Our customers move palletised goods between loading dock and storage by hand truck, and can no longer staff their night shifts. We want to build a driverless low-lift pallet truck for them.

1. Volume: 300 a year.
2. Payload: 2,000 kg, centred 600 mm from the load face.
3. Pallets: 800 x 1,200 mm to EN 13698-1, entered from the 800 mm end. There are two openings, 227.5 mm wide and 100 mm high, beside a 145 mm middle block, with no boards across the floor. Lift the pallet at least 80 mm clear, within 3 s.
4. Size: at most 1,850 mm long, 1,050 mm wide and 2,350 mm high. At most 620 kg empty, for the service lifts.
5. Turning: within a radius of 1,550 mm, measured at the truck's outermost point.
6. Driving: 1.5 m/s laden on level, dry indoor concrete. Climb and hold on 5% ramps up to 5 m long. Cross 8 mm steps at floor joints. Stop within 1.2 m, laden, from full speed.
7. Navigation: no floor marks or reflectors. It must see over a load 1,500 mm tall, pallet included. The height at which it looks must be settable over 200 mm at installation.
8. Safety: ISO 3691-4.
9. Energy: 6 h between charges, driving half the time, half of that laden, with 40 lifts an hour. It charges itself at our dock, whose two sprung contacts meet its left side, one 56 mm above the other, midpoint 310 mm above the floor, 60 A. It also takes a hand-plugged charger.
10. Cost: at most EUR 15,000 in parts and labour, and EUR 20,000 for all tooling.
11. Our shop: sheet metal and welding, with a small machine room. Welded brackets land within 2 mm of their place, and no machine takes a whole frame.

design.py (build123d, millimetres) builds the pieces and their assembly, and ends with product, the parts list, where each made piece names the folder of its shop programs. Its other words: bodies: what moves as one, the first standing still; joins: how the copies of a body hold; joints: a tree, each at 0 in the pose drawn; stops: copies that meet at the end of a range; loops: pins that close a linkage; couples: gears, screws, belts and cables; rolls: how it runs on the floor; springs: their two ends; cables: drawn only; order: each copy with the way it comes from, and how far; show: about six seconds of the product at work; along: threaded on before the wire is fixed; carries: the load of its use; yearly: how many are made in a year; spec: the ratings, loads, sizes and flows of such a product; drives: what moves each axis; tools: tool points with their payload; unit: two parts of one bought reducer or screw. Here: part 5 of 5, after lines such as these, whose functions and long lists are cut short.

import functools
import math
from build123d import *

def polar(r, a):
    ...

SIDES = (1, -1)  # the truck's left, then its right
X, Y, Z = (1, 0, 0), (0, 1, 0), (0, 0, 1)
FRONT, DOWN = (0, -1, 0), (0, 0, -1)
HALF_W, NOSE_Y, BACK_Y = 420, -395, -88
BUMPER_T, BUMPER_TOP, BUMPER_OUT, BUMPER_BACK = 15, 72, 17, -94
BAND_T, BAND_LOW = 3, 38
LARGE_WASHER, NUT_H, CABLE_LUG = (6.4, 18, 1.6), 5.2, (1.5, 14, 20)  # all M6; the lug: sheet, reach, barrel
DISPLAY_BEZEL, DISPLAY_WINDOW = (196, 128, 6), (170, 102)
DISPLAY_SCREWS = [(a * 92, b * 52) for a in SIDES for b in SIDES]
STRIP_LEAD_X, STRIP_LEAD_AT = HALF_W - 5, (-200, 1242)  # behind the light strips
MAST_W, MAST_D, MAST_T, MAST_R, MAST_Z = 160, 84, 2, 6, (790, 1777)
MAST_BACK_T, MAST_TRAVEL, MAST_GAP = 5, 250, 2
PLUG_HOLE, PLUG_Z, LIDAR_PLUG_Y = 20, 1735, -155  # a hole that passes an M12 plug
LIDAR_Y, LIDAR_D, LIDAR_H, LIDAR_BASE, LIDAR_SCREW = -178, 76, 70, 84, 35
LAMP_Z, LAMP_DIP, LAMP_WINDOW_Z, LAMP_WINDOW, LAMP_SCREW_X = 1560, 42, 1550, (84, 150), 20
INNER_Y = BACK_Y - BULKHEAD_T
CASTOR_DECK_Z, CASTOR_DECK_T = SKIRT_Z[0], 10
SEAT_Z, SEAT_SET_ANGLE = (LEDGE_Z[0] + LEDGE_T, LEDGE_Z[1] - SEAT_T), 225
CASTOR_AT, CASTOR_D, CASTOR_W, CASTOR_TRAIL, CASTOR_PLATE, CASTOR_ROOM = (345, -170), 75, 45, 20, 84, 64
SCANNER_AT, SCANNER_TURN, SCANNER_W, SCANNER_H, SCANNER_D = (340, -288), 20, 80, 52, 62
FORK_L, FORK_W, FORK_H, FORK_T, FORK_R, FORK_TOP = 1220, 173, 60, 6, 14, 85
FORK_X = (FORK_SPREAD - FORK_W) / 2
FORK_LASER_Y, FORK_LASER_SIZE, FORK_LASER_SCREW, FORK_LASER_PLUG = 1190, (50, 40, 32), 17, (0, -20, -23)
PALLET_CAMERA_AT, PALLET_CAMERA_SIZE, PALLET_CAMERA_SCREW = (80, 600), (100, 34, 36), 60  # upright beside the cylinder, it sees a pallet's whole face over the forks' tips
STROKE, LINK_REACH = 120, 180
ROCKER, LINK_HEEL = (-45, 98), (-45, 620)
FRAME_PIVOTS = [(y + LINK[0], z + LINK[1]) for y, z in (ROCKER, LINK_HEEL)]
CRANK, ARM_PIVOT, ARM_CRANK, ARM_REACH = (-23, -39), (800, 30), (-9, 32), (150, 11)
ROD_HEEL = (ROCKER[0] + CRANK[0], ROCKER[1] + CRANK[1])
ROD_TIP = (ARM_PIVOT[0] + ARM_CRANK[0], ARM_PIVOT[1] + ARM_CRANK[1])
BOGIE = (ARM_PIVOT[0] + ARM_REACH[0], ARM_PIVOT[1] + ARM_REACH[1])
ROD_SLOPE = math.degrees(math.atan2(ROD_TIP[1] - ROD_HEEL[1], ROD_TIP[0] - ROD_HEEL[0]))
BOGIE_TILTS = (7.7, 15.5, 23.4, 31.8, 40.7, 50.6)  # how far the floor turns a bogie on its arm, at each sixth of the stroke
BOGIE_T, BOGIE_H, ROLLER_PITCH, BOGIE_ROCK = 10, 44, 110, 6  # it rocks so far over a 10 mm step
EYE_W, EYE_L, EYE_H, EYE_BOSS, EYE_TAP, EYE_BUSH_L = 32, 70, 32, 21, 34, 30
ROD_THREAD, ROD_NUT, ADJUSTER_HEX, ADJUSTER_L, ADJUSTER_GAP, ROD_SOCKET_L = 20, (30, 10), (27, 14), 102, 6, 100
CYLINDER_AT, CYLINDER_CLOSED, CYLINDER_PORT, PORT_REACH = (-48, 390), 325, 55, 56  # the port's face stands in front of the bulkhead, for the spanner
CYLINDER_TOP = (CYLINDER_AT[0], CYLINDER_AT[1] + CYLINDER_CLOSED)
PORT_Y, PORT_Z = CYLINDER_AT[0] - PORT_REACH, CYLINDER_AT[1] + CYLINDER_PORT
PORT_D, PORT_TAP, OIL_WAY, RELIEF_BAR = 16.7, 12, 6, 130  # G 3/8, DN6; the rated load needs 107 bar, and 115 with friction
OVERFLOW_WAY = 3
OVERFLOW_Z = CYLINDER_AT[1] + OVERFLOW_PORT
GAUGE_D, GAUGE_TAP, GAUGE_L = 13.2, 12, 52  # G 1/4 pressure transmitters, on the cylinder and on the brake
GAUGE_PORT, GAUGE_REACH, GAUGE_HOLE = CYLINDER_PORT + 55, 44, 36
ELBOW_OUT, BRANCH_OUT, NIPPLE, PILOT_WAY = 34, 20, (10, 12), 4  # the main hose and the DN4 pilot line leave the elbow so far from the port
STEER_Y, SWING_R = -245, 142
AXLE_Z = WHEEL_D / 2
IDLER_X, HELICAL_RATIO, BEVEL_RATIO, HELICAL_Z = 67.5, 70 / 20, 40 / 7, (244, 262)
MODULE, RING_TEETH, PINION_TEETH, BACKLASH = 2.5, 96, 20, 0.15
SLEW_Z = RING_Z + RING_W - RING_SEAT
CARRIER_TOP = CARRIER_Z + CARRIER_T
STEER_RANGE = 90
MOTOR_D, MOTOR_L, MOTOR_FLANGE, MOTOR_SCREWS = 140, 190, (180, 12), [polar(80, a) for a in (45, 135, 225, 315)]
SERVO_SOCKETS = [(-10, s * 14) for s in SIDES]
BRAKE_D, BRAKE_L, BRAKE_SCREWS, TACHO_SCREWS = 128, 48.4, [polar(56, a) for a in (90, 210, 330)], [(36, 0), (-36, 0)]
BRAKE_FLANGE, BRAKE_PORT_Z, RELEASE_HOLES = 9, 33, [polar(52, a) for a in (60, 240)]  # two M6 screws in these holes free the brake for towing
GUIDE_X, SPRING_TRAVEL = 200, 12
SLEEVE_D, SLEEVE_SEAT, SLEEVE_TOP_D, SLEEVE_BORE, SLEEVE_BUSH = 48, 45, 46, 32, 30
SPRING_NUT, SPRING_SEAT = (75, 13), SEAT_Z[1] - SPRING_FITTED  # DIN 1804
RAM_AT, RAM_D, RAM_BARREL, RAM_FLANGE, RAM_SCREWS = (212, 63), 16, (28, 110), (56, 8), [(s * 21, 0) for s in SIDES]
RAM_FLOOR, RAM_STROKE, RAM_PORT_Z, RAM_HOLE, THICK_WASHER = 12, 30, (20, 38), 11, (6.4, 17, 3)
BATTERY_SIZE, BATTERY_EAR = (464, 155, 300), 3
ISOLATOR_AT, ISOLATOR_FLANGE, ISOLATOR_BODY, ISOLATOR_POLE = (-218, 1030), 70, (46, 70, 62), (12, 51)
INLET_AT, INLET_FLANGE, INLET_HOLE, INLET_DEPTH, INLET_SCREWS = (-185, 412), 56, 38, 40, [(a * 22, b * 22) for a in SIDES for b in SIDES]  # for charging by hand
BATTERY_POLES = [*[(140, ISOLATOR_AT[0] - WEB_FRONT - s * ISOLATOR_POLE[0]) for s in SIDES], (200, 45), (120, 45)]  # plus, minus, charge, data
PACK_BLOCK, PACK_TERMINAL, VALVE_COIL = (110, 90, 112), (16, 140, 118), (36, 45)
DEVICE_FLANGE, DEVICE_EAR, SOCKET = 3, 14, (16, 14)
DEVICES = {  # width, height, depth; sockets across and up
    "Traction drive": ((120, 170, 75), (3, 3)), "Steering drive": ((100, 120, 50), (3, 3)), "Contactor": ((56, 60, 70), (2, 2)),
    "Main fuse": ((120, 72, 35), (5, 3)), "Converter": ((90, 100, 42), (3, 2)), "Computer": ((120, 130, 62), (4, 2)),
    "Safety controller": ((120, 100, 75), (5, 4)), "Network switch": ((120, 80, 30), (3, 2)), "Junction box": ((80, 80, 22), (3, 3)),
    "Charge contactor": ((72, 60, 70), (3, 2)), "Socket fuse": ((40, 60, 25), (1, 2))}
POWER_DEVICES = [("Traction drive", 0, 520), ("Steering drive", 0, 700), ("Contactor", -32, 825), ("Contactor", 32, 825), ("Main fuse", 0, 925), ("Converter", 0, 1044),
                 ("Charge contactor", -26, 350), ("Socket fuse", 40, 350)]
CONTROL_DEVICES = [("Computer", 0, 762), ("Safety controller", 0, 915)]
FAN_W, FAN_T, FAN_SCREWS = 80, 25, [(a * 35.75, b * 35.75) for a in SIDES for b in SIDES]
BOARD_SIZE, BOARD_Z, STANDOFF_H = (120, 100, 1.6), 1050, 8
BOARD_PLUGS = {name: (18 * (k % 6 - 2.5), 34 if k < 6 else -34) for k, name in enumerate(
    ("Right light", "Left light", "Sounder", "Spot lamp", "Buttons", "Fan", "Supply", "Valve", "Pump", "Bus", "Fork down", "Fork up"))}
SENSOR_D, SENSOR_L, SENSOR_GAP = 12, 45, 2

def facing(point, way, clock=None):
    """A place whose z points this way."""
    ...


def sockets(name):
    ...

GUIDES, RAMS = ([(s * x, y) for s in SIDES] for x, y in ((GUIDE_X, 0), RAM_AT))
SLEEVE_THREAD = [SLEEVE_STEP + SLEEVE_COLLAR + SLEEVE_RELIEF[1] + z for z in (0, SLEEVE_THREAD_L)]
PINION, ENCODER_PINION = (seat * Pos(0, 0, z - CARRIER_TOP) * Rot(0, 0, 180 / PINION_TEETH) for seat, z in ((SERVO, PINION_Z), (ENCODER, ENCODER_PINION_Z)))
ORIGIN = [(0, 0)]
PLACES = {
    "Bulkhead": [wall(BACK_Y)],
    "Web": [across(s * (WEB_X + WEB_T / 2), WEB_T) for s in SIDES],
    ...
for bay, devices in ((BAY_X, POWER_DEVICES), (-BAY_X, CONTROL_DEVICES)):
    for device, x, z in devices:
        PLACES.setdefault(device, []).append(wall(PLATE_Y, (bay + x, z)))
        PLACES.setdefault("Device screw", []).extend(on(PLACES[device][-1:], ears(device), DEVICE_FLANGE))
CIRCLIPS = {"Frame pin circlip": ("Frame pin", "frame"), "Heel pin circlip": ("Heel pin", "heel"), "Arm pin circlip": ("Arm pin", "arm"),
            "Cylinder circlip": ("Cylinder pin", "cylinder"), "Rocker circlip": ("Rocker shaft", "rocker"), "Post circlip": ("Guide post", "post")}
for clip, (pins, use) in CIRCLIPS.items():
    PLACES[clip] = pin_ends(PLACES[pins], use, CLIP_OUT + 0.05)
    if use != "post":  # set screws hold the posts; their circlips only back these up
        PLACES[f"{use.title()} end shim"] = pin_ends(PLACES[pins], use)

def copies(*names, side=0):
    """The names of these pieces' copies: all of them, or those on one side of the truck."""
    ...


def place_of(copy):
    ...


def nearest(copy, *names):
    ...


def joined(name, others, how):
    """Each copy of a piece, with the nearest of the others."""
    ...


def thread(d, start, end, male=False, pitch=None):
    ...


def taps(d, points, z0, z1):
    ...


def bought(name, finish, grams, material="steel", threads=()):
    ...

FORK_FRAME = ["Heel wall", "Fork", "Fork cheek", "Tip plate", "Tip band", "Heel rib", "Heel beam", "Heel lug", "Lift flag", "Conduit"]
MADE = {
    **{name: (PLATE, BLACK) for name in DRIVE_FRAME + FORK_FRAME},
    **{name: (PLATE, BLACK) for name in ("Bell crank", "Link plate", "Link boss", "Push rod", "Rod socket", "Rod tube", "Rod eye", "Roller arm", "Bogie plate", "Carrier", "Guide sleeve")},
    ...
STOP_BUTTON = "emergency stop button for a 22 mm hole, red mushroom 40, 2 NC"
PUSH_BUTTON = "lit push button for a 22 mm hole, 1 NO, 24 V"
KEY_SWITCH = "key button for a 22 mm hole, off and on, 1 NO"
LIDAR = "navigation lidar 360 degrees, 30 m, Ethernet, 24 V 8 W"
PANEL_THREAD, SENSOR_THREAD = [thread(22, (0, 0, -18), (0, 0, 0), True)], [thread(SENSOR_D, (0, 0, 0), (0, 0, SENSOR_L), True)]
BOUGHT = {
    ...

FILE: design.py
    "Lidar": bought(LIDAR, "black plastic", 380, "aluminium"),
    "Lidar window": bought(LIDAR, "#4a3320 plastic", 20, "PC"),
    "Depth camera": bought("obstacle depth camera, Ethernet, 24 V 5 W", "black plastic", 220, "aluminium"),
    "Pallet camera": bought("3D pallet camera, 70 x 50 degrees, Ethernet, 24 V 6 W", "black plastic", 260, "aluminium", taps(4, [(s * PALLET_CAMERA_SCREW, 0) for s in SIDES], 0, 10)),
    "Fork laser": bought("fan-beam obstacle laser with two safety outputs, M8 plug, 24 V 1.5 W", "black plastic", 90, "PC", taps(4, [(s * FORK_LASER_SCREW, 0) for s in SIDES], 0, -12)),
    "Spot lamp": bought("blue LED floor spot lamp, 24 V 6 W", "black plastic", 300, "aluminium", taps(6, [(s * LAMP_SCREW_X, 0) for s in SIDES], 0, 10)),
    "Antenna": bought("Wi-Fi puck antenna with M12 stud", "black plastic", 40, "ABS", [thread(SENSOR_D, (0, 0, -12), (0, 0, 0), True)]),
    "Pallet sensor": bought("diffuse optical sensor M12, 24 V PNP", "nickel", 25, "brass", SENSOR_THREAD),
    **{f"{use} sensor": bought("flush inductive proximity switch M12, 4 mm, 24 V PNP", "nickel", 25, "brass", SENSOR_THREAD) for use in ("Lift", "Limit")},
    **{f"{hand} light": bought("side-bending LED light profile 19 x 4, cyan, 24 V 5 W", "#45e0ee plastic", 55, "PVC") for hand in ("Left", "Right")},
    "Display": bought("7 inch touch panel, Ethernet, 24 V 7 W, brass inserts", "black plastic", 600, "PC", taps(4, DISPLAY_SCREWS, 0, DISPLAY_BEZEL[2])),
    "Stop barrel": bought(STOP_BUTTON, "#e0b400 plastic", 14, "PA6", PANEL_THREAD),
    "Stop head": bought(STOP_BUTTON, "#c0281e plastic", 14, "PA6"),
    "Stop contacts": bought(STOP_BUTTON, "grey plastic", 28, "PA6"),
    "Button barrel": bought(PUSH_BUTTON, "chrome", 14, "PA6", PANEL_THREAD),
    "Button cap": bought(PUSH_BUTTON, "white plastic", 3, "PC"),
    "Button contacts": bought(PUSH_BUTTON, "grey plastic", 24, "PA6"),
    "Key barrel": bought(KEY_SWITCH, "chrome", 30, "zinc", PANEL_THREAD),
    "Key lock": bought(KEY_SWITCH, "nickel", 15, "brass"),
    "Key contacts": bought(KEY_SWITCH, "grey plastic", 20, "PA6"),
    "Sounder": bought("panel sounder 22 mm, 24 V 1 W, 90 dB", "black plastic", 35, "PA6", PANEL_THREAD),
    "Panel nut": bought("fixing ring M22 x 1.5 for panel devices", "grey plastic", 4, "PA6", [thread(22, (0, 0, -6), (0, 0, 0))])}

PIECES = {**{name: {"folder": name.lower().replace(" ", "_"), "material": material, "finish": finish} for name, (material, finish) in MADE.items()}, **BOUGHT}
for clip in CIRCLIPS:
    PIECES[clip]["flexible"] = True
PIECES["Guide sleeve"]["threads"] = [thread(SLEEVE_D, *[(0, 0, z) for z in SLEEVE_THREAD], True)]
PIECES["Rod socket"]["threads"] = taps(ROD_THREAD, ORIGIN, 0, EYE_TAP)
PIECES["Rod eye"]["threads"] = [thread(ROD_THREAD, (EYE_L, 0, EYE_W / 2), (EYE_L - EYE_TAP, 0, EYE_W / 2))]

HANDS = {"left": 1, "right": -1}
BEARING_RINGS = {roller: [ring for ring in copies("Bearing outer ring") if nearest(ring, "Load roller") == roller] for roller in copies("Load roller")}
BODIES = {
    "frame": [],
    "mast": copies("Mast column", "Mast back", "Mast washer", "Mast screw", "Head box", "Head hood", "Lidar", "Lidar window", "Lidar screw",
                   "Depth camera", "Depth camera screw", "Spot lamp", "Lamp screw", "Antenna", "Nut plate") + ["Cable tab-1", "Cable grip-1", "Grommet-4"],
    "forks": copies(*FORK_FRAME, "Heel cap", "Cap screw", "Side seal", "Top seal", "Pallet camera", "Pallet sensor", "Pallet sensor nut", "Junction box", "Heel screw",
                    "Fork laser", "Fork laser screw", "Lead cover", "Lead cover screw", "Hole plug",
                    "Rocker bush", "Rocker shim", "Heel pin", "Heel shim", "Heel end shim", "Heel pin circlip", "Arm pin", "Arm shim", "Arm end shim", "Arm pin circlip", "Rocker end shim")
             + copies("Cylinder pin")[1:] + copies("Cylinder end shim")[2:] + copies("Cylinder circlip")[2:],
    "rocker": copies("Rocker shaft", "Rocker circlip", "Bell crank", "Crank bush", "Crank spring pin", "Crank pin", "Crank set screw"),
    "barrel": copies("Cylinder barrel", "Elbow fitting", "Return elbow") + ["Pressure transmitter-1"],
    "piston": copies("Cylinder rod"),
    "carrier": copies("Carrier", "Guide sleeve", "Sleeve bush", "Bearing hub", "Slewing inner ring", "Inner ring screw", "Limit sensor", "Limit sensor nut", "Motor stator", "Motor screw",
                      "Spring nut", "Ram barrel", "Ram screw", "Brake flange", "Brake body", "Brake screw", "Motor encoder", "Motor encoder screw", "Steering servo", "Servo screw", "Steering encoder", "Steering encoder screw")
               + ["Pressure transmitter-2"],
    "gearbox": copies("Gearbox housing", "Ring gear", "Trip pin", "Slewing outer ring", "Outer ring screw"),
    "rotor": copies("Motor rotor", "Motor key", "Brake disc", "Encoder hub", "Hub set screw", "Gearbox input"),
    "idler": copies("Gearbox idler"),
    "wheel": copies("Gearbox output", "Wheel rim", "Wheel tyre", "Wheel screw"),
    "pinion": copies("Servo shaft", "Pinion key", "Steering pinion", "Pinion washer", "Pinion screw"),
    "encoder pinion": copies("Encoder shaft", "Encoder key", "Encoder pinion", "Encoder washer", "Encoder end screw"),
    "fan": copies("Fan rotor"),
    **{roller.lower(): [roller, *rings] for roller, rings in BEARING_RINGS.items()}}
for hand, s in HANDS.items():
    BODIES[f"{hand} link"] = copies("Link plate", "Link boss", "Link bush", side=s)
    BODIES[f"{hand} rod"] = copies("Push rod", "Rod socket", "Rod adjuster", "Socket nut", "Rod nut", "Rod eye", "Eye bush", "Rod tube", "Rod bush", side=s)
    BODIES[f"{hand} arm"] = copies("Roller arm", "Arm bush", "Cross pin", "Arm spring pin", side=s)
    BODIES[f"{hand} bogie"] = copies("Bogie plate", "Bogie bush", "Roller axle", "Axle spring pin", "Bearing inner ring", "Roller shim", side=s)
    BODIES[f"{hand} castor"] = copies("Castor fork", side=s)
    BODIES[f"{hand} castor wheel"] = copies("Castor wheel", side=s)

JOINS = [
    *[[copy, "Bulkhead-1", "weld"] for copy in copies("Web", "Pivot lug", "Ledge", "Spring ledge", "Lifting lug", "Castor deck", "Battery shelf", "Top plate", "Cylinder lug")],
    *[[copy, web, "weld"] for s, web, deck in zip(SIDES, copies("Web"), copies("Castor deck")) for copy in copies("Ledge", "Spring ledge", side=s) + [deck, "Battery shelf-1", "Top plate-1"]],
    *[[post, other, "weld"] for s, deck in zip(SIDES, copies("Castor deck")) for post in copies("Corner post", side=s) for other in (deck, "Top plate-1")],
    *[[lug, nearest(lug, "Ledge"), "weld"] for lug in copies("Pivot lug")[:4]], *[[lug, "Battery shelf-1", "weld"] for lug in copies("Pivot lug")[4:]],
    *joined("Deck post", "Top plate", "weld"), *[["Isolator plate-1", post, "weld"] for post in copies("Corner post", side=1)],
    ["Bumper band-1", "Bumper plate-1", "weld"], ["Wheel guard-1", "Bumper plate-1", "weld"],
    *[[copy, "Mast column-1", "weld"] for copy in copies("Mast back", "Head box", "Head hood")], ["Head hood-1", "Head box-1", "weld"], ["Nut plate-1", "Mast back-1", "weld"],
    *[[tab, host, "weld"] for tab, host in zip(copies("Cable tab"), ("Mast column-1", "Battery shelf-1", "Bulkhead-1"))],
    *joined("Conduit", "Fork", "weld"), *joined("Guide sleeve", "Carrier", "weld"),
    *[[copy, "Heel wall-1", "weld"] for copy in copies("Fork", "Heel rib", "Heel lug", "Lift flag")],
    *joined("Heel rib", "Fork", "weld"), *joined("Fork cheek", "Fork", "weld"), *joined("Fork cheek", "Tip plate", "weld"), *joined("Tip band", "Tip plate", "weld"),
    *joined("Fork cheek", "Tip band", "weld"),
    *[[copy, "Heel beam-1", "weld"] for copy in copies("Heel lug") + copies("Heel rib")[1:3]],
    *[[copy, plate, "weld"] for s in SIDES for copy in copies("Link boss", side=s) for plate in copies("Link plate", side=s)],
    *[[copy, rod, "weld"] for s in SIDES for copy in copies("Rod tube", "Rod socket", side=s) for rod in copies("Push rod", side=s)],
    # Spring pins, the grooved pin and the plugs are sold oversize, and are drawn as they sit
    *[[bush, seat, "press"] for name, seats in (("Rocker bush", "Heel rib"), ("Crank bush", "Bell crank"), ("Crank spring pin", "Bell crank"), ("Arm bush", "Roller arm"), ("Bogie bush", "Bogie plate"))
      for bush, seat in zip(copies(name), copies(seats))],
    *[[spring_pin, plate, "press"] for name, plates in (("Arm spring pin", "Roller arm"), ("Axle spring pin", "Bogie plate")) for k in (0, 1) for spring_pin, plate in zip(copies(name)[k::2], copies(plates))],
    *joined("Link bush", "Link boss", "press"), *joined("Rod bush", "Rod tube", "press"), *joined("Eye bush", "Rod eye", "press"), *joined("Bearing outer ring", "Load roller", "press"),
    *joined("Sleeve bush", "Guide sleeve", "press"), ["Trip pin-1", "Ring gear-1", "press"], *joined("Cable grip", "Cable tab", "press"), *joined("Hole plug", "Heel wall", "press"),
    *[[grommet, host, "press"] for grommet, host in zip(copies("Grommet"), ("Bulkhead-1", "Castor deck-2", "Bumper plate-1", "Mast column-1"))],
    *[join for clip, (pins, _) in CIRCLIPS.items() for join in joined(clip, pins, "snap")],
    ["Contact edge-1", "Bumper band-1", "glue"], ["Left light-1", "Deck-1", "glue"], ["Right light-1", "Deck-1", "glue"], *joined("Deck boss", "Deck", "glue"),
    *joined("Side seal", "Heel wall", "glue"), ["Top seal-1", "Heel cap-1", "glue"]]


def hinge(name, fixed, moving, at, axis, **more):
    return {"name": name, "type": "hinge", "on": fixed, "moves": moving, "at": list(at), "axis": list(axis), **more}


def slide(name, fixed, moving, at, span, **more):
    return {"name": name, "type": "slide", "on": fixed, "moves": moving, "at": list(at), "axis": list(Z), "range": span, **more}


JOINTS = [
    slide("suspension", "frame", "carrier", (0, STEER_Y, CARRIER_TOP), [-SPRING_TRAVEL, SPRING_TRAVEL]),
    hinge("steer", "carrier", "gearbox", (0, STEER_Y, SLEW_Z), Z, range=[-STEER_RANGE, STEER_RANGE]),
    hinge("traction", "gearbox", "wheel", (0, STEER_Y, AXLE_Z), X),
    hinge("idler", "gearbox", "idler", (IDLER_X, STEER_Y, HELICAL_Z[0]), Z),
    hinge("rotor", "gearbox", "rotor", (0, STEER_Y, CARRIER_TOP), Z),  # the rotor runs in the stator on the carrier, on the same axis
    hinge("pinion", "carrier", "pinion", PINION.position, Z),
    hinge("encoder pinion", "carrier", "encoder pinion", ENCODER_PINION.position, Z),
    hinge("cylinder", "frame", "barrel", (0, *CYLINDER_AT), X),
    slide("lift", "barrel", "piston", (0, *CYLINDER_TOP), [0, STROKE]),
    hinge("rocker", "frame", "rocker", (0, *FRAME_PIVOTS[0]), X),
    hinge("heel", "rocker", "forks", (0, *ROCKER), X),
    slide("mast", "frame", "mast", (0, INNER_Y, MAST_Z[0]), [0, MAST_TRAVEL], holds_by=["Mast washer-1", "Bulkhead-1"]),
    hinge("fan", "frame", "fan", PLACES["Fan frame"][0].position, Y)]
LOOPS = [{"between": ["piston", "forks"], "at": [0, *CYLINDER_TOP], "axis": list(X)}]
for hand, s in HANDS.items():
    x = s * FORK_X
    JOINTS += [
        hinge(f"{hand} link", "frame", f"{hand} link", (x, *FRAME_PIVOTS[1]), X),
        hinge(f"{hand} rod", "rocker", f"{hand} rod", (x, *ROD_HEEL), X),
        hinge(f"{hand} arm", "forks", f"{hand} arm", (x, *ARM_PIVOT), X),
        hinge(f"{hand} bogie", f"{hand} arm", f"{hand} bogie", (x, *BOGIE), X, range=[-BOGIE_ROCK, BOGIE_TILTS[-1] + BOGIE_ROCK], holds_by="load"),
        *[hinge(roller.lower(), f"{hand} bogie", roller.lower(), place_of(roller).position, X) for roller in copies("Load roller", side=s)],
        hinge(f"{hand} castor", "frame", f"{hand} castor", (s * CASTOR_AT[0], CASTOR_AT[1], CASTOR_DECK_Z), Z),
        hinge(f"{hand} castor wheel", f"{hand} castor", f"{hand} castor wheel", (s * CASTOR_AT[0], CASTOR_AT[1] + CASTOR_TRAIL, CASTOR_D / 2), X)]
    LOOPS += [{"between": [f"{hand} link", "forks"], "at": [x, *LINK_HEEL], "axis": list(X)}, {"between": [f"{hand} rod", f"{hand} arm"], "at": [x, *ROD_TIP], "axis": list(X)}]


def put(names, way, travel):
    """One step for these copies; a piece's name stands for all of its copies."""
    return {"put": copies(names) if names in list(PLACES) else names, "from": list(way), "travel": travel}


def route(names, *moves):
    return {"put": names, "path": [list(move) for move in moves]}


def axial(name, travel, side=0, way=1):
    """Steps that bring a piece's copies in along their own axes."""
    ways = {}
    for copy in copies(name, side=side) if name in list(PLACES) else name:
        ways.setdefault(tuple(round(way * c, 6) + 0.0 for c in place_of(copy).z_axis.direction), []).append(copy)
    return [put(names, along, travel) for along, names in ways.items()]


def group(name, first, *steps):
    return {"group": name, "steps": [{"put": first}, *steps]}


def lift_train(hand, s):
    """Rollers, bogie, arm, rod and bell cranks of one fork, built up from their left-hand plates."""
    own = lambda name: copies(name, side=s)
    right, back = (-1, 0, 0), (0, *polar(-1, ROD_SLOPE))
    steps = []
    for roller, outer in BEARING_RINGS.items():
        if roller in own("Load roller"):
            steps.append(group(roller.lower(), [roller], *[put([ring, nearest(ring, "Bearing inner ring")], place_of(ring).z_axis.direction, 20) for ring in outer]))
    rollers = ["@" + step["group"] for step in steps]
    for name, bush in (("Bogie plate", "Bogie bush"), ("Roller arm", "Arm bush"), ("Bell crank", "Crank bush")):
        steps += [group(plate.lower(), [plate], *axial([lining], 25)) for plate, lining in zip(own(name), own(bush))]
    bogies, arms, cranks = (["@" + plate.lower() for plate in own(name)] for name in ("Bogie plate", "Roller arm", "Bell crank"))
    return steps + [
        group(f"{hand} bogie", bogies[:1], put(own("Roller axle"), right, 20), put(own("Roller shim")[0::2], right, 90), *[put([roller], right, 90) for roller in rollers],
              put(own("Roller shim")[1::2], right, 20), put(bogies[1:], right, 20), *axial("Axle spring pin", 45, s)),
        group(f"{hand} adjuster", own("Rod adjuster"), *axial("Rod nut", 45, s, -1), *axial("Socket nut", 45, s, -1)),
        group(f"{hand} eye", own("Rod eye"), *axial("Eye bush", 35, s)),
        group(f"{hand} rod", own("Push rod"), put(own("Rod tube"), [-c for c in back], 30), put(own("Rod socket"), back, 20), *axial("Rod bush", 25, s),
              put([f"@{hand} adjuster"], back, 35), put([f"@{hand} eye"], back, 35)),
        group(f"{hand} train", arms[:1], put(own("Cross pin"), right, 25), put([f"@{hand} bogie"], right, 125), put([f"@{hand} rod"], right, 125), put(arms[1:], right, 25),
              *axial("Arm spring pin", 50, s), put(own("Crank pin"), X, 60), put(cranks[:1], X, 30), put(cranks[1:], right, 30), *axial("Crank set screw", 15, s)),
        group(f"{hand} link", own("Link plate"), put(own("Link boss"), X, 45), *axial("Link bush", 20, s))]


def flank_steps(s):
    return [put(copies("Flank") if s < 0 else ["@charging flank"], (s, 0, 0), 50), *axial("Flank screw", 20, s)]


ORDER = [
    {"put": ["Bulkhead-1"]},
    put("Web", FRONT, 20), put("Pivot lug", FRONT, 20), put("Ledge", FRONT, 260), put("Spring ledge", FRONT, 260), put("Battery shelf", FRONT, 260), put("Castor deck", FRONT, 260),
    put("Corner post", Z, 1050), put("Isolator plate", X, 20), put("Top plate", Z, 20), put("Deck post", Z, 20), put("Cylinder lug", Y, 20), put("Lifting lug", Y, 20),
    put(["Cable tab-2"], Z, 20), put(["Cable tab-3"], Y, 20), put(copies("Cable grip")[1:], Z, 15), *axial(copies("Grommet")[:2], 15),
    *[put(copies("Castor plate", "Castor fork", "Castor wheel", side=s), DOWN, 60) for s in SIDES], *axial("Castor screw", 25),
    group("power pack", ["Pack plate-1"], put("Power pack", FRONT, 20), *axial("Pack screw", 25)),
    put(["@power pack"], FRONT, 260), *axial("Pack plate screw", 20), route(copies("Straight fitting"), (60, 0, 0), (0, -260, 0)),
    put("Lift sensor", FRONT, 30), *axial("Lift sensor nut", 30),
    put(copies("Cylinder barrel", "Cylinder rod"), Y, 80), put(["Cylinder pin-1"], X, 80), *axial(copies("Cylinder end shim")[:2], 10), *axial(copies("Cylinder circlip")[:2], 10),
    *axial("Elbow fitting", 20), *axial("Return elbow", 20), *axial(["Pressure transmitter-1"], 25),

    group("carrier", ["Carrier-1"], put("Guide sleeve", Z, 85), *axial("Sleeve bush", 35),
          *[put(copies("Ram barrel", "Ram plunger", side=s), Z, 20) for s in SIDES], *axial("Ram screw", 30)),
    group("motor", copies("Motor stator", "Motor rotor"), *axial("Motor key", 10), put(copies("Brake flange", "Brake body", "Brake disc"), Z, 110), *axial("Brake screw", 75),
          put(copies("Motor encoder", "Encoder hub"), Z, 50), *axial("Motor encoder screw", 12), *axial("Hub set screw", 15), *axial(["Pressure transmitter-2"], 20)),
    group("servo", copies("Steering servo", "Servo shaft"), *axial("Pinion key", 10), put("Steering pinion", DOWN, 30), *axial("Pinion washer", 10), *axial("Pinion screw", 20)),
    group("encoder", copies("Steering encoder", "Encoder shaft"), *axial("Encoder key", 10)),
    group("drive unit", copies("Gearbox housing", "Gearbox input", "Gearbox idler", "Gearbox output"),
          put(copies("Wheel rim", "Wheel tyre"), (-1, 0, 0), 150), *axial("Wheel screw", 50),
          put("Ring gear", Z, 60), put("Trip pin", Z, 15), put(copies("Slewing outer ring", "Slewing inner ring"), Z, 45), *axial("Outer ring screw", 60),
          put("Bearing hub", Z, 40), put(["@carrier"], Z, 30), *axial("Inner ring screw", 50), put(["@motor"], Z, 60), *axial("Motor screw", 30),
          put(["@servo"], Z, 90), *axial("Servo screw", 30), put(["@encoder"], Z, 70), *axial("Steering encoder screw", 20),
          put("Encoder pinion", DOWN, 40), *axial("Encoder washer", 10), *axial("Encoder end screw", 15),
          put("Limit sensor", Z, 40), *axial("Limit sensor nut", 15), put("Spring nut", Z, 150), put("Suspension spring", Z, 135)),
    put(["@drive unit"], FRONT, 300),  # with the spring nuts wound down and the plungers pushed in
    # The seats' screws stay slack until the posts are in and the carrier has been run through its travel; then they are tightened, and the nuts wound up
    put("Post seat", FRONT, 130), *axial("Seat washer", 10), *axial("Seat screw", 40),
    route(copies("Guide post"), (0, 0, 545), (0, -150, 0)), *axial("Post circlip", 10), *axial("Post set screw", 30), *axial("Plunger washer", 30), *axial("Plunger screw", 35),

    *lift_train("left", 1), *lift_train("right", -1),
    group("fork frame", ["Heel wall-1"], put("Fork", DOWN, 70), put("Conduit", DOWN, 70), put("Heel rib", FRONT, 350), put("Fork cheek", Y, 220), put("Tip plate", Z, 20), put("Tip band", DOWN, 60),
          put("Heel lug", FRONT, 20), put("Heel beam", FRONT, 20), put("Lift flag", FRONT, 20),
          *[route([bush], place_of(bush).z_axis.direction * 18, (0, -100, 0)) for bush in copies("Rocker bush")],
          put("Pallet camera", FRONT, 80), put("Junction box", FRONT, 80), *axial("Heel screw", 20), put("Side seal", FRONT, 15),
          put("Pallet sensor", FRONT, 80), *axial("Pallet sensor nut", 45), put("Fork laser", DOWN, 60), *axial("Fork laser screw", 20),
          *axial("Lead cover", 20), *axial("Lead cover screw", 15), put(["@left train"], DOWN, 200), put(["@right train"], DOWN, 200),
          put("Arm shim", DOWN, 60), *[put(copies("Arm pin", side=s), (s, 0, 0), 175) for s in SIDES], *axial("Arm end shim", 10), *axial("Arm pin circlip", 10),
          put("Rocker shim", FRONT, 60), put("Rocker shaft", X, 500), *axial("Crank spring pin", 80), *axial("Rocker end shim", 10), *axial("Rocker circlip", 10),
          put(["@left link"], FRONT, 80), put(["@right link"], FRONT, 80),
          put("Heel shim", FRONT, 60), *[put(copies("Heel pin", side=s), (s, 0, 0), 275) for s in SIDES], *axial("Heel end shim", 10), *axial("Heel pin circlip", 10)),
    put(["@fork frame"], Y, 260),
    put("Frame shim", FRONT, 150), *[route(copies("Frame pin", side=s), (s * 125, 0, 0), (0, -200, 0)) for s in SIDES], *axial("Frame end shim", 8), *axial("Frame pin circlip", 8),
    put(["Cylinder pin-2"], X, 440), *axial(copies("Cylinder end shim")[2:], 10), *axial(copies("Cylinder circlip")[2:], 10), *axial("Hole plug", 15),
    group("heel cap", ["Heel cap-1"], put("Top seal", FRONT, 15)), put(["@heel cap"], Z, 20), *axial("Cap screw", 20),

    put("Safety scanner", Z, 60), *axial("Scanner screw", 20),
    group("power plate", ["Power plate-1"], *[put(name, FRONT, 20) for name in dict.fromkeys(d[0] for d in POWER_DEVICES)], *axial("Device screw", 15, 1)),
    group("control plate", ["Control plate-1"], *[put(d[0], FRONT, 20) for d in CONTROL_DEVICES], *axial("Device screw", 15, -1),
          *axial("Standoff", 10), put("IO board", FRONT, 10), *axial("Board screw", 10)),
    put(["@power plate"], FRONT, 260), put(["@control plate"], FRONT, 260), *axial("Plate screw", 20),
    put("Network switch", FRONT, 260), *axial("Switch screw", 15), put(copies("Fan frame", "Fan rotor"), FRONT, 260), *axial("Fan screw", 35),
    route(["Isolator-1"], (-20, 0, 0), (0, -180, 0)), *axial("Isolator screw", 15), *axial("Isolator knob", 15), *axial("Knob screw", 40),

    group("bumper", ["Bumper plate-1"], put("Bumper band", FRONT, 250), put("Wheel guard", Z, 20), put("Contact edge", FRONT, 250), *axial(["Grommet-3"], 15)),
    put(["@bumper"], FRONT, 330), *axial("Bumper screw", 25),
    group("charging flank", ["Charging flank-1"], put("Charging block", X, 20), *axial("Charging block screw", 20), put("Contact sleeve", X, 45), put("Charging contact", X, 10),
          *axial("Contact screw", 65), *axial("Contact washer", 20), *axial("Contact nut", 20), *axial("Cable lug", 15), *axial("Lug nut", 15), *axial("Charging socket", 50), *axial("Socket screw", 15)),
    *flank_steps(1), *flank_steps(-1),
    group("deck", ["Deck-1"], put("Deck boss", DOWN, 60), *axial("Display", 35), *axial("Display screw", 12),
          *[step for kind, top in (("Stop", "Stop head"), ("Button", "Button cap"), ("Key", "Key lock")) for barrel, cap in zip(copies(f"{kind} barrel"), copies(top))
            for step in [put([barrel, cap], place_of(barrel).z_axis.direction, 25)]],
          *axial("Sounder", 45), *axial("Panel nut", 40, way=-1), *axial(copies("Stop contacts", "Button contacts", "Key contacts"), 10, way=-1),
          put("Left light", (1, -1, 0), 30), put("Right light", (-1, -1, 0), 30)),
    put(["@deck"], Z, 180), *axial("Deck washer", 10), *axial("Deck screw", 20), *axial("Boss screw", 25),
    group("mast", ["Mast back-1"], put("Nut plate", FRONT, 20), put("Mast column", FRONT, 90), put(["Cable tab-1"], DOWN, 30), put("Head box", FRONT, 20), put("Head hood", FRONT, 140),
          route(["Cable grip-1"], (0, 0, 10), (50, 0, 0), (0, 0, -50)), route(["Grommet-4"], (0, 14, 0), (0, 0, LAMP_WINDOW_Z - PLUG_Z), (0, -40, 0)),
          put("Spot lamp", FRONT, 100), *axial("Lamp screw", 15), *axial("Antenna", 15), put(copies("Lidar", "Lidar window"), Z, 20), *axial("Lidar screw", 15), *axial("Depth camera", 20), *axial("Depth camera screw", 15)),
    put(["@mast"], Z, 560), *axial("Mast washer", 10), *axial("Mast screw", 30),
    put("Battery", FRONT, 170), *axial("Battery screw", 20),  # last, when every lead behind it is plugged and gripped
    put("Skirt", FRONT, 320), *axial("Skirt screw", 20), put("Front cover", FRONT, 200), *axial("Cover screw", 20)]


# Wiring
BODY_OF = {copy: body for body, members in BODIES.items() for copy in members}
BEND = 3.5  # a cable's bend radius, in diameters


def port(copy, at, way=Z):
    """Where a lead leaves this copy: its body, the point and the direction."""
    seat = place_of(copy) * facing(at, way)
    return BODY_OF.get(copy, "frame"), seat.position, seat.z_axis.direction


def socket(name, number, copy=1, shift=0):
    """Two thin leads may share a plug, each shifted from its middle."""
    x, y = sockets(name)[number - 1]
    return port(f"{name}-{copy}", (x + shift, y, DEVICES[name][0][2] + SOCKET[1]))


def header(name, shift=0):
    x, y = BOARD_PLUGS[name]
    return port("IO board-1", (x + shift, y, BOARD_SIZE[2] + 7))


def pole(number):
    return port("Battery-1", (*BATTERY_POLES[number - 1], BATTERY_SIZE[2] + SOCKET[1] / 2))


def isolator(side, way):
    """Plus in front and minus behind; in from above, out below."""
    return port("Isolator-1", (side * ISOLATOR_POLE[0], way * (ISOLATOR_BODY[1] / 2 + SOCKET[1]), ISOLATOR_POLE[1]), (0, way, 0))


def ram(number, upper):
    return port(f"Ram barrel-{number}", (0, RAM_BARREL[0] / 2 + NIPPLE[1], RAM_PORT_Z[upper]), Y)


def contacts(copy, side=1):
    return port(copy, (5, side * 10, -47), DOWN)


def lug(number):
    return port(f"Cable lug-{number}", (CABLE_LUG[1], 0, CABLE_LUG[2]))


def tail(sensor):
    return port(sensor, (0, 0, SENSOR_L))


def inlet(shift):
    return port("Charging socket-1", (0, shift, -INLET_DEPTH), DOWN)


def transmitter(number):
    return port(f"Pressure transmitter-{number}", (0, 0, GAUGE_L))


def cable(d, start, run, end, finish="black rubber"):
    """The run lists the corners, each by the coordinates that change; a bare letter stands for the end's own.

    out20 and in20 are corners 20 straight off the two plugs. After a | the cable is tied to the body at its end.
    """
    corners, bodies, body = [start[1]], [], start[0]
    for word in run.split():
        if word == "|":
            body = end[0]
            continue
        if word.startswith(("out", "in")):
            _, point, way = start if word[0] == "o" else end
            corners.append(point + way * float(word.lstrip("outin")))
        else:
            changes = {part[0]: part[1:] for part in word.split(",")}
            corners.append(Vector([float(changes[axis] or goal) if axis in changes else now for axis, now, goal in zip("xyz", corners[-1], end[1])]))
        bodies.append(body)
    corners.append(end[1])
    legs = [b - a for a, b in zip(corners, corners[1:])]
    room = [leg.length / (1 if leg in (legs[0], legs[-1]) else 2) for leg in legs]
    through = [start]
    for k, body in enumerate(bodies):
        arriving, leaving = legs[k].normalized(), legs[k + 1].normalized()
        reach = min(BEND * d * math.tan(math.radians(arriving.get_angle(leaving) / 2)), *room[k:k + 2])
        through += [(body, corners[k + 1] - arriving * reach, arriving), (body, corners[k + 1] + leaving * reach, leaving)]
    through.append((end[0], end[1], -end[2]))
    kept = [a for a, b in zip(through, through[1:] + through[:1]) if (a[1] - b[1]).length > 0.2]
    return {"d": d, "finish": finish, "through": [[body, [round(c, 1) for c in point], [round(c, 3) for c in way]] for body, point, way in kept]}


RED, ORANGE, GREY = "#b3261e rubber", "#d9701c rubber", "grey rubber"
# Rails
#   51.2 V, 150 A fuse in the battery: both poles pass the isolator to the fuse block (9, 14). 25 mm2.
#   51.2 V, 125 A fuse: fuse block (1), contactor 1; from there to the traction drive, and through contactor 2 to the pump. 25 mm2, pump 16 mm2.
#   51.2 V, 20 A fuse: from behind contactor 1 back to the fuse block (4), and on (3) to the steering drive. 2 x 2.5 mm2.
#   51.2 V, 10 A fuse and the key's relay (6): the converter (12) and the key inputs of both drives (7, 2). These feed the drives' logic and
#     precharge their capacitors through a resistor; contactor 1 closes only when both report that they are charged.
#   51.2 V, 80 A fuse: the charge contactor's common poles (5, 6), the fuse block (10, 15), and on (13) to the battery's charge pole, dead until it closes
#     its charge switch. 16 mm2. At rest the contactor joins this rail to the socket (1), through its own 40 A fuse, 2 x 6 mm2; it changes both poles
#     over to the bare charging contacts (2, 3; 60 A) only while the truck stands in its dock. Socket and contacts are never live together.
#   24 V, 10 A: the converter; it feeds IO board (3 A), computer, safety controller and network switch.
#   5 V: the IO board's regulator for its controller; each drive for its own encoder.
# Motors and coils
#   Traction motor, 35 A, 150 A for seconds (3 x 6 mm2), its brake and its encoder: traction drive, sockets 4, 1 and 5.
#   Steering servo, 11 A, 30 A for seconds (4 x 1.5 mm2), its encoder and both limit sensors: steering drive, sockets 1, 4, 5 and 6.
#   Pump, 45 A: contactor 2. Its coil, the lowering valve and the fan: IO board, plugs Pump, Valve and Fan.
# Safety controller
#   In: three stop buttons (17, 18, 19), two scanners (2, 6), contact edge (7), fork lasers (13), both channels of the steering encoder (4),
#     the motor encoder's second output (8), both pressure transmitters (5), the socket's pilot contact and the charge contactor's mirror contact (14).
#   Speed, direction and steering angle choose the scanners' fields; forks first, it stops the truck above 0.3 m/s.
#   If the pressure at the brake is 10 bar off that in the cylinder, a hose has failed: the motor brakes the truck, which may then go no faster than 0.3 m/s.
#     The springs stop it from there within 0.1 m. It can't move with a plug in the socket, or with the charging contacts switched in.
#   Out: coil of contactor 1 (12), which cuts traction, steering and pump; safe torque off of the traction drive (3) and the steering drive (20);
#     contacts in the leads of the brake (9 to 10) and the lowering valve (16 to 11); the charge contactor's coil (14).
#   Without power the brake closes and the check valve holds the load.
# Sensors and signals
#   Lift sensors, buttons, lights, spot lamp and sounder: IO board, on RS-485 to the computer. Drives and battery: CAN.
#   Lidar, depth camera, display and the forks' junction box (pallet camera, pallet sensors): network switch.
# The fixed runs are sleeved and tied to the frames; sleeves and ties are left out
CABLES = [
    # Battery and drives, 51.2 V
    cable(10, pole(1), "z1124 x206 x240,z1112 x", isolator(1, 1), RED),
    cable(10, pole(2), "z1124 x206 x240,z1112 x", isolator(-1, 1)),
    cable(10, isolator(1, -1), "z", socket("Main fuse", 9), RED),
    cable(10, isolator(-1, -1), "z", socket("Main fuse", 14)),
    cable(10, socket("Main fuse", 1), "y-228 x,z", socket("Contactor", 3), RED),
    cable(10, socket("Contactor", 1), "y-240 x,z", socket("Traction drive", 7), RED),
    cable(10, socket("Main fuse", 5), "y-262 x,z", socket("Traction drive", 9)),
    cable(8, socket("Contactor", 2), "y-245 x", socket("Contactor", 2, 2), RED),
    cable(8, socket("Contactor", 1, 2), "y-232 z748 y-284 x z", port("Power pack-1", PACK_TERMINAL), RED),
    cable(8, socket("Main fuse", 8), "y-264 x268 z656 x z", port("Power pack-1", (-PACK_TERMINAL[0], *PACK_TERMINAL[1:]))),
    cable(6, socket("Contactor", 3, 2), "y-225 x,z", socket("Main fuse", 4), RED),
    cable(8, socket("Main fuse", 3), "y-232 z", socket("Steering drive", 2)),
    cable(4, socket("Main fuse", 2), "y-212 z856 x268 z x", socket("Steering drive", 7), RED),
    cable(4, socket("Main fuse", 7), "y-236 x272 z x", socket("Traction drive", 8), RED),
    cable(6, socket("Main fuse", 12), "y-184 x,z", socket("Converter", 3)),
    cable(4, contacts("Key contacts-1"), "out20 z1156 y-252 x284 z x252 y-196 x", socket("Main fuse", 6)),
    # Charging
    cable(8, lug(1), "x388 x376,z x", socket("Charge contactor", 3), RED),
    cable(8, lug(2), "x374 x,z", socket("Charge contactor", 2)),
    cable(8, inlet(-6), "x340 y-234 x,z", socket("Socket fuse", 2)),
    cable(8, socket("Socket fuse", 1), "y-218 x328,z384 x z", socket("Charge contactor", 1)),
    cable(8, socket("Charge contactor", 6), "y-274 x,z438 z", socket("Main fuse", 10), RED),
    cable(8, socket("Charge contactor", 5), "y-260 z898 x,z", socket("Main fuse", 15)),
    cable(8, socket("Main fuse", 13), "y-244 x258,y z1114 x", pole(3), RED),
    # To the sprung carrier; each has a free span that follows its travel
    cable(14, port("Motor stator-1", (MOTOR_D / 2 + 5, 28, MOTOR_L - 45), Y), "x100 y-282,z606 | x z", socket("Traction drive", 4), ORANGE),
    cable(5, port("Brake body-1", (0, BRAKE_D / 2, 33), Y), "x84 y-296 z736 | x z", socket("Safety controller", 10)),
    cable(6, port("Motor encoder-1", (0, 29, 20), Y), "x150 z584 | x270 x,y-256,z560 z", socket("Traction drive", 5), GREY),
    cable(6, port("Motor encoder-1", (0, -29, 20), FRONT), "| x-240 z736 x y-284 z", socket("Safety controller", 8), GREY),
    cable(8, port("Steering servo-1", (*SERVO_SOCKETS[1], 230 + SOCKET[1])), "z644 y-268 z592 y-216 | x z", socket("Steering drive", 1), ORANGE),
    cable(6, port("Steering servo-1", (*SERVO_SOCKETS[0], 230 + SOCKET[1])), "z644 | y-276 z x248 y-228 x", socket("Steering drive", 4), GREY),
    cable(4, tail("Limit sensor-1"), "z600 y-204 | x y-232 z", socket("Steering drive", 6), GREY),
    cable(4, tail("Limit sensor-2"), "z388 | y-320 x244 z664 y-216 x z", socket("Steering drive", 5), GREY),
    cable(6, port("Steering encoder-1", (0, 0, 50 + SOCKET[1])), "z676 | y-296 x z796 y-248 z", socket("Safety controller", 4), GREY),
    # 24 V
    cable(6, socket("Converter", 1), "y-218 x246,z1092 x z", header("Supply")),
    cable(5, socket("Converter", 2), "y-224 x292 z748 x244 y-268 x z", socket("Computer", 8)),
    cable(5, socket("Converter", 4), "y-244 z1100 x-240 z x", socket("Safety controller", 15)),
    cable(5, socket("Converter", 5), "y-272 x264 z x132 x,y-210", socket("Network switch", 6)),

    # Data
    cable(5, pole(4), "z1108 y-248 x z", socket("Computer", 7), GREY),
    cable(5, socket("Computer", 4), "y-236 z684 y-284 x z", socket("Traction drive", 2), GREY),
    cable(5, socket("Traction drive", 6), "y-248 x400 z y-216 x", socket("Steering drive", 3), GREY),
    cable(6, socket("Computer", 3), "y-232 z692 y-272 x-116 z y-216 x", socket("Network switch", 5), GREY),
    cable(5, socket("Computer", 5), "y-224 z", socket("Safety controller", 1), GREY),
    cable(4, socket("Computer", 1), "y-232 x z", header("Bus"), GREY),
    cable(6, port("Display-1", (-50, 0, -28), DOWN), "out24 z1108 x y-160 z760 y-240 z", socket("Network switch", 3), GREY),
    # Safety circuit
    cable(4, socket("Safety controller", 12), "y-312 z740 x z", socket("Contactor", 4)),
    cable(5, socket("Safety controller", 3), "y-256 x-264 z736 y-288 x z", socket("Traction drive", 3), GREY),
    cable(5, socket("Safety controller", 20), "y-304 z x388 y-220 x", socket("Steering drive", 8), GREY),
    cable(5, socket("Traction drive", 1), "y-304 z728 x z", socket("Safety controller", 9)),
    cable(6, port("Safety scanner-1", (0, 0, SCANNER_H + SOCKET[1])), "z728 x-272 y-244 x z", socket("Safety controller", 2), GREY),
    cable(6, port("Safety scanner-2", (0, 0, SCANNER_H + SOCKET[1])), "z212 x-268 z564 x z", socket("Safety controller", 6), GREY),
    cable(4, port("Contact edge-1", (-HALF_W - BUMPER_OUT - BAND_T - 10, BUMPER_BACK, 10), Y), "y-79 x-422 y-245 x-277 z564 x-320 y-284 z x", socket("Safety controller", 7)),
    cable(4, transmitter(1), "y-166 | z612 x y-210 z", socket("Safety controller", 5, shift=4), GREY),
    cable(4, transmitter(2), "out22 | y-252 x-292 z840 x,z", socket("Safety controller", 5, shift=-4), GREY),
    cable(4, socket("Charge contactor", 4), "y-206 z404 y-318 z712 x z", socket("Safety controller", 14, shift=4)),
    cable(4, inlet(9), "x266 y-318 z704 x z", socket("Safety controller", 14, shift=-4), GREY),
    cable(5, contacts("Stop contacts-1"), "out20 x292 y-260 z1100 x z", socket("Safety controller", 19)),
    cable(5, contacts("Stop contacts-2"), "out20 z1156 y-256 z x", socket("Safety controller", 17)),
    cable(5, contacts("Stop contacts-3"), "out20 z1092 y-272 x y-240 z", socket("Safety controller", 18)),
    # From the IO board
    cable(4, port("Right light-1", (-STRIP_LEAD_X, *STRIP_LEAD_AT), X), "x z", header("Right light")),
    cable(4, port("Left light-1", (STRIP_LEAD_X, *STRIP_LEAD_AT), (-1, 0, 0)), "x308 z1204 x z", header("Left light")),
    cable(4, port("Sounder-1", (0, 0, -40), DOWN), "out20 z1128 x z", header("Sounder")),
    cable(4, contacts("Button contacts-2", -1), "out16 in16", contacts("Button contacts-1", -1)),
    cable(4, contacts("Button contacts-1"), "out20 x208 y-272 z1212 y-192 x y-160 z", header("Buttons", 4)),
    cable(4, contacts("Button contacts-3", -1), "out16 in16", contacts("Button contacts-4", -1)),
    cable(4, contacts("Button contacts-4"), "out20 y-152 x z", header("Buttons", -4)),
    cable(3, port("Fan frame-1", (-FAN_W / 2, 24, FAN_T / 2), (-1, 0, 0)), "x-244 z y-148 x", header("Fan")),
    cable(4, socket("Safety controller", 16), "y-236 x-404 z x", header("Valve")),
    cable(4, port("Power pack-1", (-VALVE_COIL[0] / 2, 0, PACK_BLOCK[2] + VALVE_COIL[1] / 2), (-1, 0, 0)), "x-360 z876 x,z", socket("Safety controller", 11)),
    cable(4, socket("Contactor", 4, 2), "y-240 x316 z1100 y-268 x z", header("Pump")),
    cable(4, tail("Lift sensor-1"), "y-152 z616 x-264 z976 x z", header("Fork down"), GREY),
    cable(4, tail("Lift sensor-2"), "y-148 x-96 y-123 z y-152 x", header("Fork up"), GREY),
    # Down the mast, and through a hanging loop that lets it rise
    cable(6, port("Lidar-1", (0, LIDAR_PLUG_Y - LIDAR_Y, 0), DOWN), "z1660 x-50 z630 | x-120 z820 y-116 z750 x-20 y-224 x z", socket("Network switch", 1), GREY),
    cable(6, port("Depth camera-1", (0, 0, 0), DOWN), "out8 z1735 y-155 x-60 z640 | x-110 z820 y-116 z764 x y-224 z", socket("Network switch", 2), GREY),
    cable(4, port("Antenna-1", (0, 0, -12), DOWN), "y-166 x-50 z630 | x-120 z832 x y-224 z", socket("Computer", 6)),
    cable(4, port("Spot lamp-1", (-24, -14, 6), FRONT), "z1470 y-166 x-60 z640 | x-110 z x", header("Spot lamp")),
    # In the fork frame, and through a hanging loop that lets it lift
    cable(3, port("Fork laser-1", FORK_LASER_PLUG, FRONT), "y1145 y1110,z68 y1081 x106 y800 x117,y775,z70 y-19 z170 x-100,y-12 z612 x,y-70 z", socket("Junction box", 4), GREY),
    cable(3, port("Fork laser-2", FORK_LASER_PLUG, FRONT), "y1145 y1110,z68 y1081 x-106 y800 x-117,y775,z70 y-19 z622 x,y-58 z", socket("Junction box", 1), GREY),
    cable(4, tail("Pallet sensor-1"), "y-67 z185 y-12 x-55 z612 x,y-72 z", socket("Junction box", 5), GREY),
    cable(4, tail("Pallet sensor-2"), "y-67 z185 x-85,y-19 z622 x,y-60 z", socket("Junction box", 2), GREY),
    cable(6, port("Pallet camera-1", (-38, 0, PALLET_CAMERA_SIZE[2])), "y-67 z480 y-19 z205 x-38 z744 x,y-66 z", socket("Junction box", 9), GREY),
    cable(6, socket("Junction box", 3), "y-63 y-60,z380 | x-105 z603.5 y-208 z x", socket("Network switch", 4), GREY),
    cable(6, socket("Junction box", 6), "y-70 z380 | x-105 z596.5 y-124 x-240 y-292 x z", socket("Safety controller", 13), GREY),
    # Pressure and return hose, DN6, and the pilot line to the rams and the brake, DN4
    cable(13, port("Straight fitting-1", (0, 0, 32)), "x-205 | x-60,y,z", port("Elbow fitting-1", (-22, 0, ELBOW_OUT), (-1, 0, 0))),
    cable(13, port("Straight fitting-2", (0, 0, 32)), "x-110 | y,z", port("Return elbow-1", (-22, 0, ELBOW_OUT), (-1, 0, 0))),
    cable(8, port("Elbow fitting-1", (22, 0, BRANCH_OUT), X), "x40 | x150,z x", ram(1, 1)),
    cable(8, ram(1, 0), "y-110 x", ram(2, 0)),
    cable(8, ram(2, 1), "y-124 x-150 z y", port("Brake body-1", (0, -BRAKE_D / 2 - NIPPLE[1], BRAKE_PORT_Z), FRONT)),
]


def oil_flow(way, out, **valve):
    """From the pressure hose's end to this point."""
    return {"of": "oil", "bar": RELIEF_BAR, "bore": way - 1, "in": [-18, PORT_Y - ELBOW_OUT, PORT_Z], "out": list(out), **valve}


product = {
    "name": "Driverless low-lift pallet truck, 2,000 kg",
    "yearly": 300,
    "pieces": PIECES,
    "bodies": BODIES,
    "joins": JOINS,
    "joints": JOINTS,
    "loops": LOOPS,
    "stops": [
        {"joint": "suspension", "at": -SPRING_TRAVEL, "between": ["Guide sleeve-1", "Post seat-1"]},
        {"joint": "suspension", "at": SPRING_TRAVEL, "between": ["Guide sleeve-1", "Post seat-3"]},
        *[{"joint": "lift", "at": at, "between": ["Cylinder rod-1", "Cylinder barrel-1"]} for at in (0, STROKE)],
        {"joint": "mast", "at": 0, "between": ["Mast screw-1", "Bulkhead-1"]},
        {"joint": "mast", "at": MAST_TRAVEL, "between": ["Mast screw-2", "Bulkhead-1"]}],
    "couples": [
        {"follows": "pinion", "drive": "steer", "ratio": -RING_TEETH / PINION_TEETH, "between": ["Steering pinion-1", "Ring gear-1"]},
        {"follows": "encoder pinion", "drive": "steer", "ratio": -RING_TEETH / PINION_TEETH, "between": ["Encoder pinion-1", "Ring gear-1"]},
        {"follows": "idler", "drive": "traction", "ratio": BEVEL_RATIO, "between": ["Gearbox idler-1", "Gearbox output-1"], "unit": True},
        {"follows": "rotor", "drive": "idler", "ratio": -HELICAL_RATIO, "between": ["Gearbox input-1", "Gearbox idler-1"], "unit": True}],
    "springs": [{"copy": spring, "from": ["frame", [x, STEER_Y, SEAT_Z[1]]], "to": ["carrier", [x, STEER_Y, SPRING_SEAT]]} for spring, (x, _) in zip(copies("Suspension spring"), GUIDES)],
    "rolls": {"along": list(FRONT), "driven_by": "traction",
              "wheels": [["traction", "Wheel tyre-1"], *[[f"{hand} castor wheel", *copies("Castor wheel", side=s)] for hand, s in HANDS.items()], *[[roller.lower(), roller] for roller in BEARING_RINGS]]},
    "drives": [
        {"joint": "traction", "by": ["Motor stator-1", "Motor rotor-1"], "rated": 97, "peak": 380, "speed": 747, "brake": True, "with": "steer"},  # the drive is limited to 2,490 rpm, or 1.5 m/s
        {"joint": "steer", "by": ["Steering servo-1", "Servo shaft-1"], "rated": 207, "peak": 400, "speed": 90},
        {"joint": "lift", "by": ["Cylinder barrel-1", "Cylinder rod-1"], "rated": 23500, "peak": 25500, "speed": 50, "brake": True}],  # at 120 bar and at the relief valve; a check valve holds it
    "tools": [{"on": "Fork-1", "at": [0, 600, FORK_TOP], "payload_kg": 2000}],
    "carries": [{"on": copies("Fork"), "newtons": 19620}],
    "cables": CABLES,
    "order": ORDER,
    "show": [
        {"move": {"traction": -300}, "seconds": 1.5},
        *[{"move": {"lift": STROKE * (k + 1) / len(BOGIE_TILTS), "left bogie": tilt, "right bogie": tilt}, "seconds": 0.4, "steady": True} for k, tilt in enumerate(BOGIE_TILTS)],
        {"light": True, "move": {"traction": 200}, "seconds": 1.5},
        {"move": {"steer": STEER_RANGE}, "seconds": 1},
        {"move": {"steer": 0}, "seconds": 1}],
    "spec": {"size": [1655, 920, 1850], "volts": 51.2, "run_hours": 6,
             "grams": 550000,
             # The oil comes from the power pack through the hose, and goes back the same way; these are its ways to the piston, the pilot line,
             # the cylinder's transmitter and, at the stroke's end, the return hose
             "flows": [oil_flow(OIL_WAY, (0, CYLINDER_AT[0] - 21, PORT_Z)), oil_flow(PILOT_WAY, (18, PORT_Y - BRANCH_OUT, PORT_Z)),
                       oil_flow(OVERFLOW_WAY, (0, CYLINDER_AT[0] - GAUGE_REACH + 4, CYLINDER_AT[1] + GAUGE_PORT)),
                       oil_flow(OVERFLOW_WAY, (-18, PORT_Y - ELBOW_OUT, OVERFLOW_Z), open={"lift": STROKE}, shut={"lift": 0})]}}
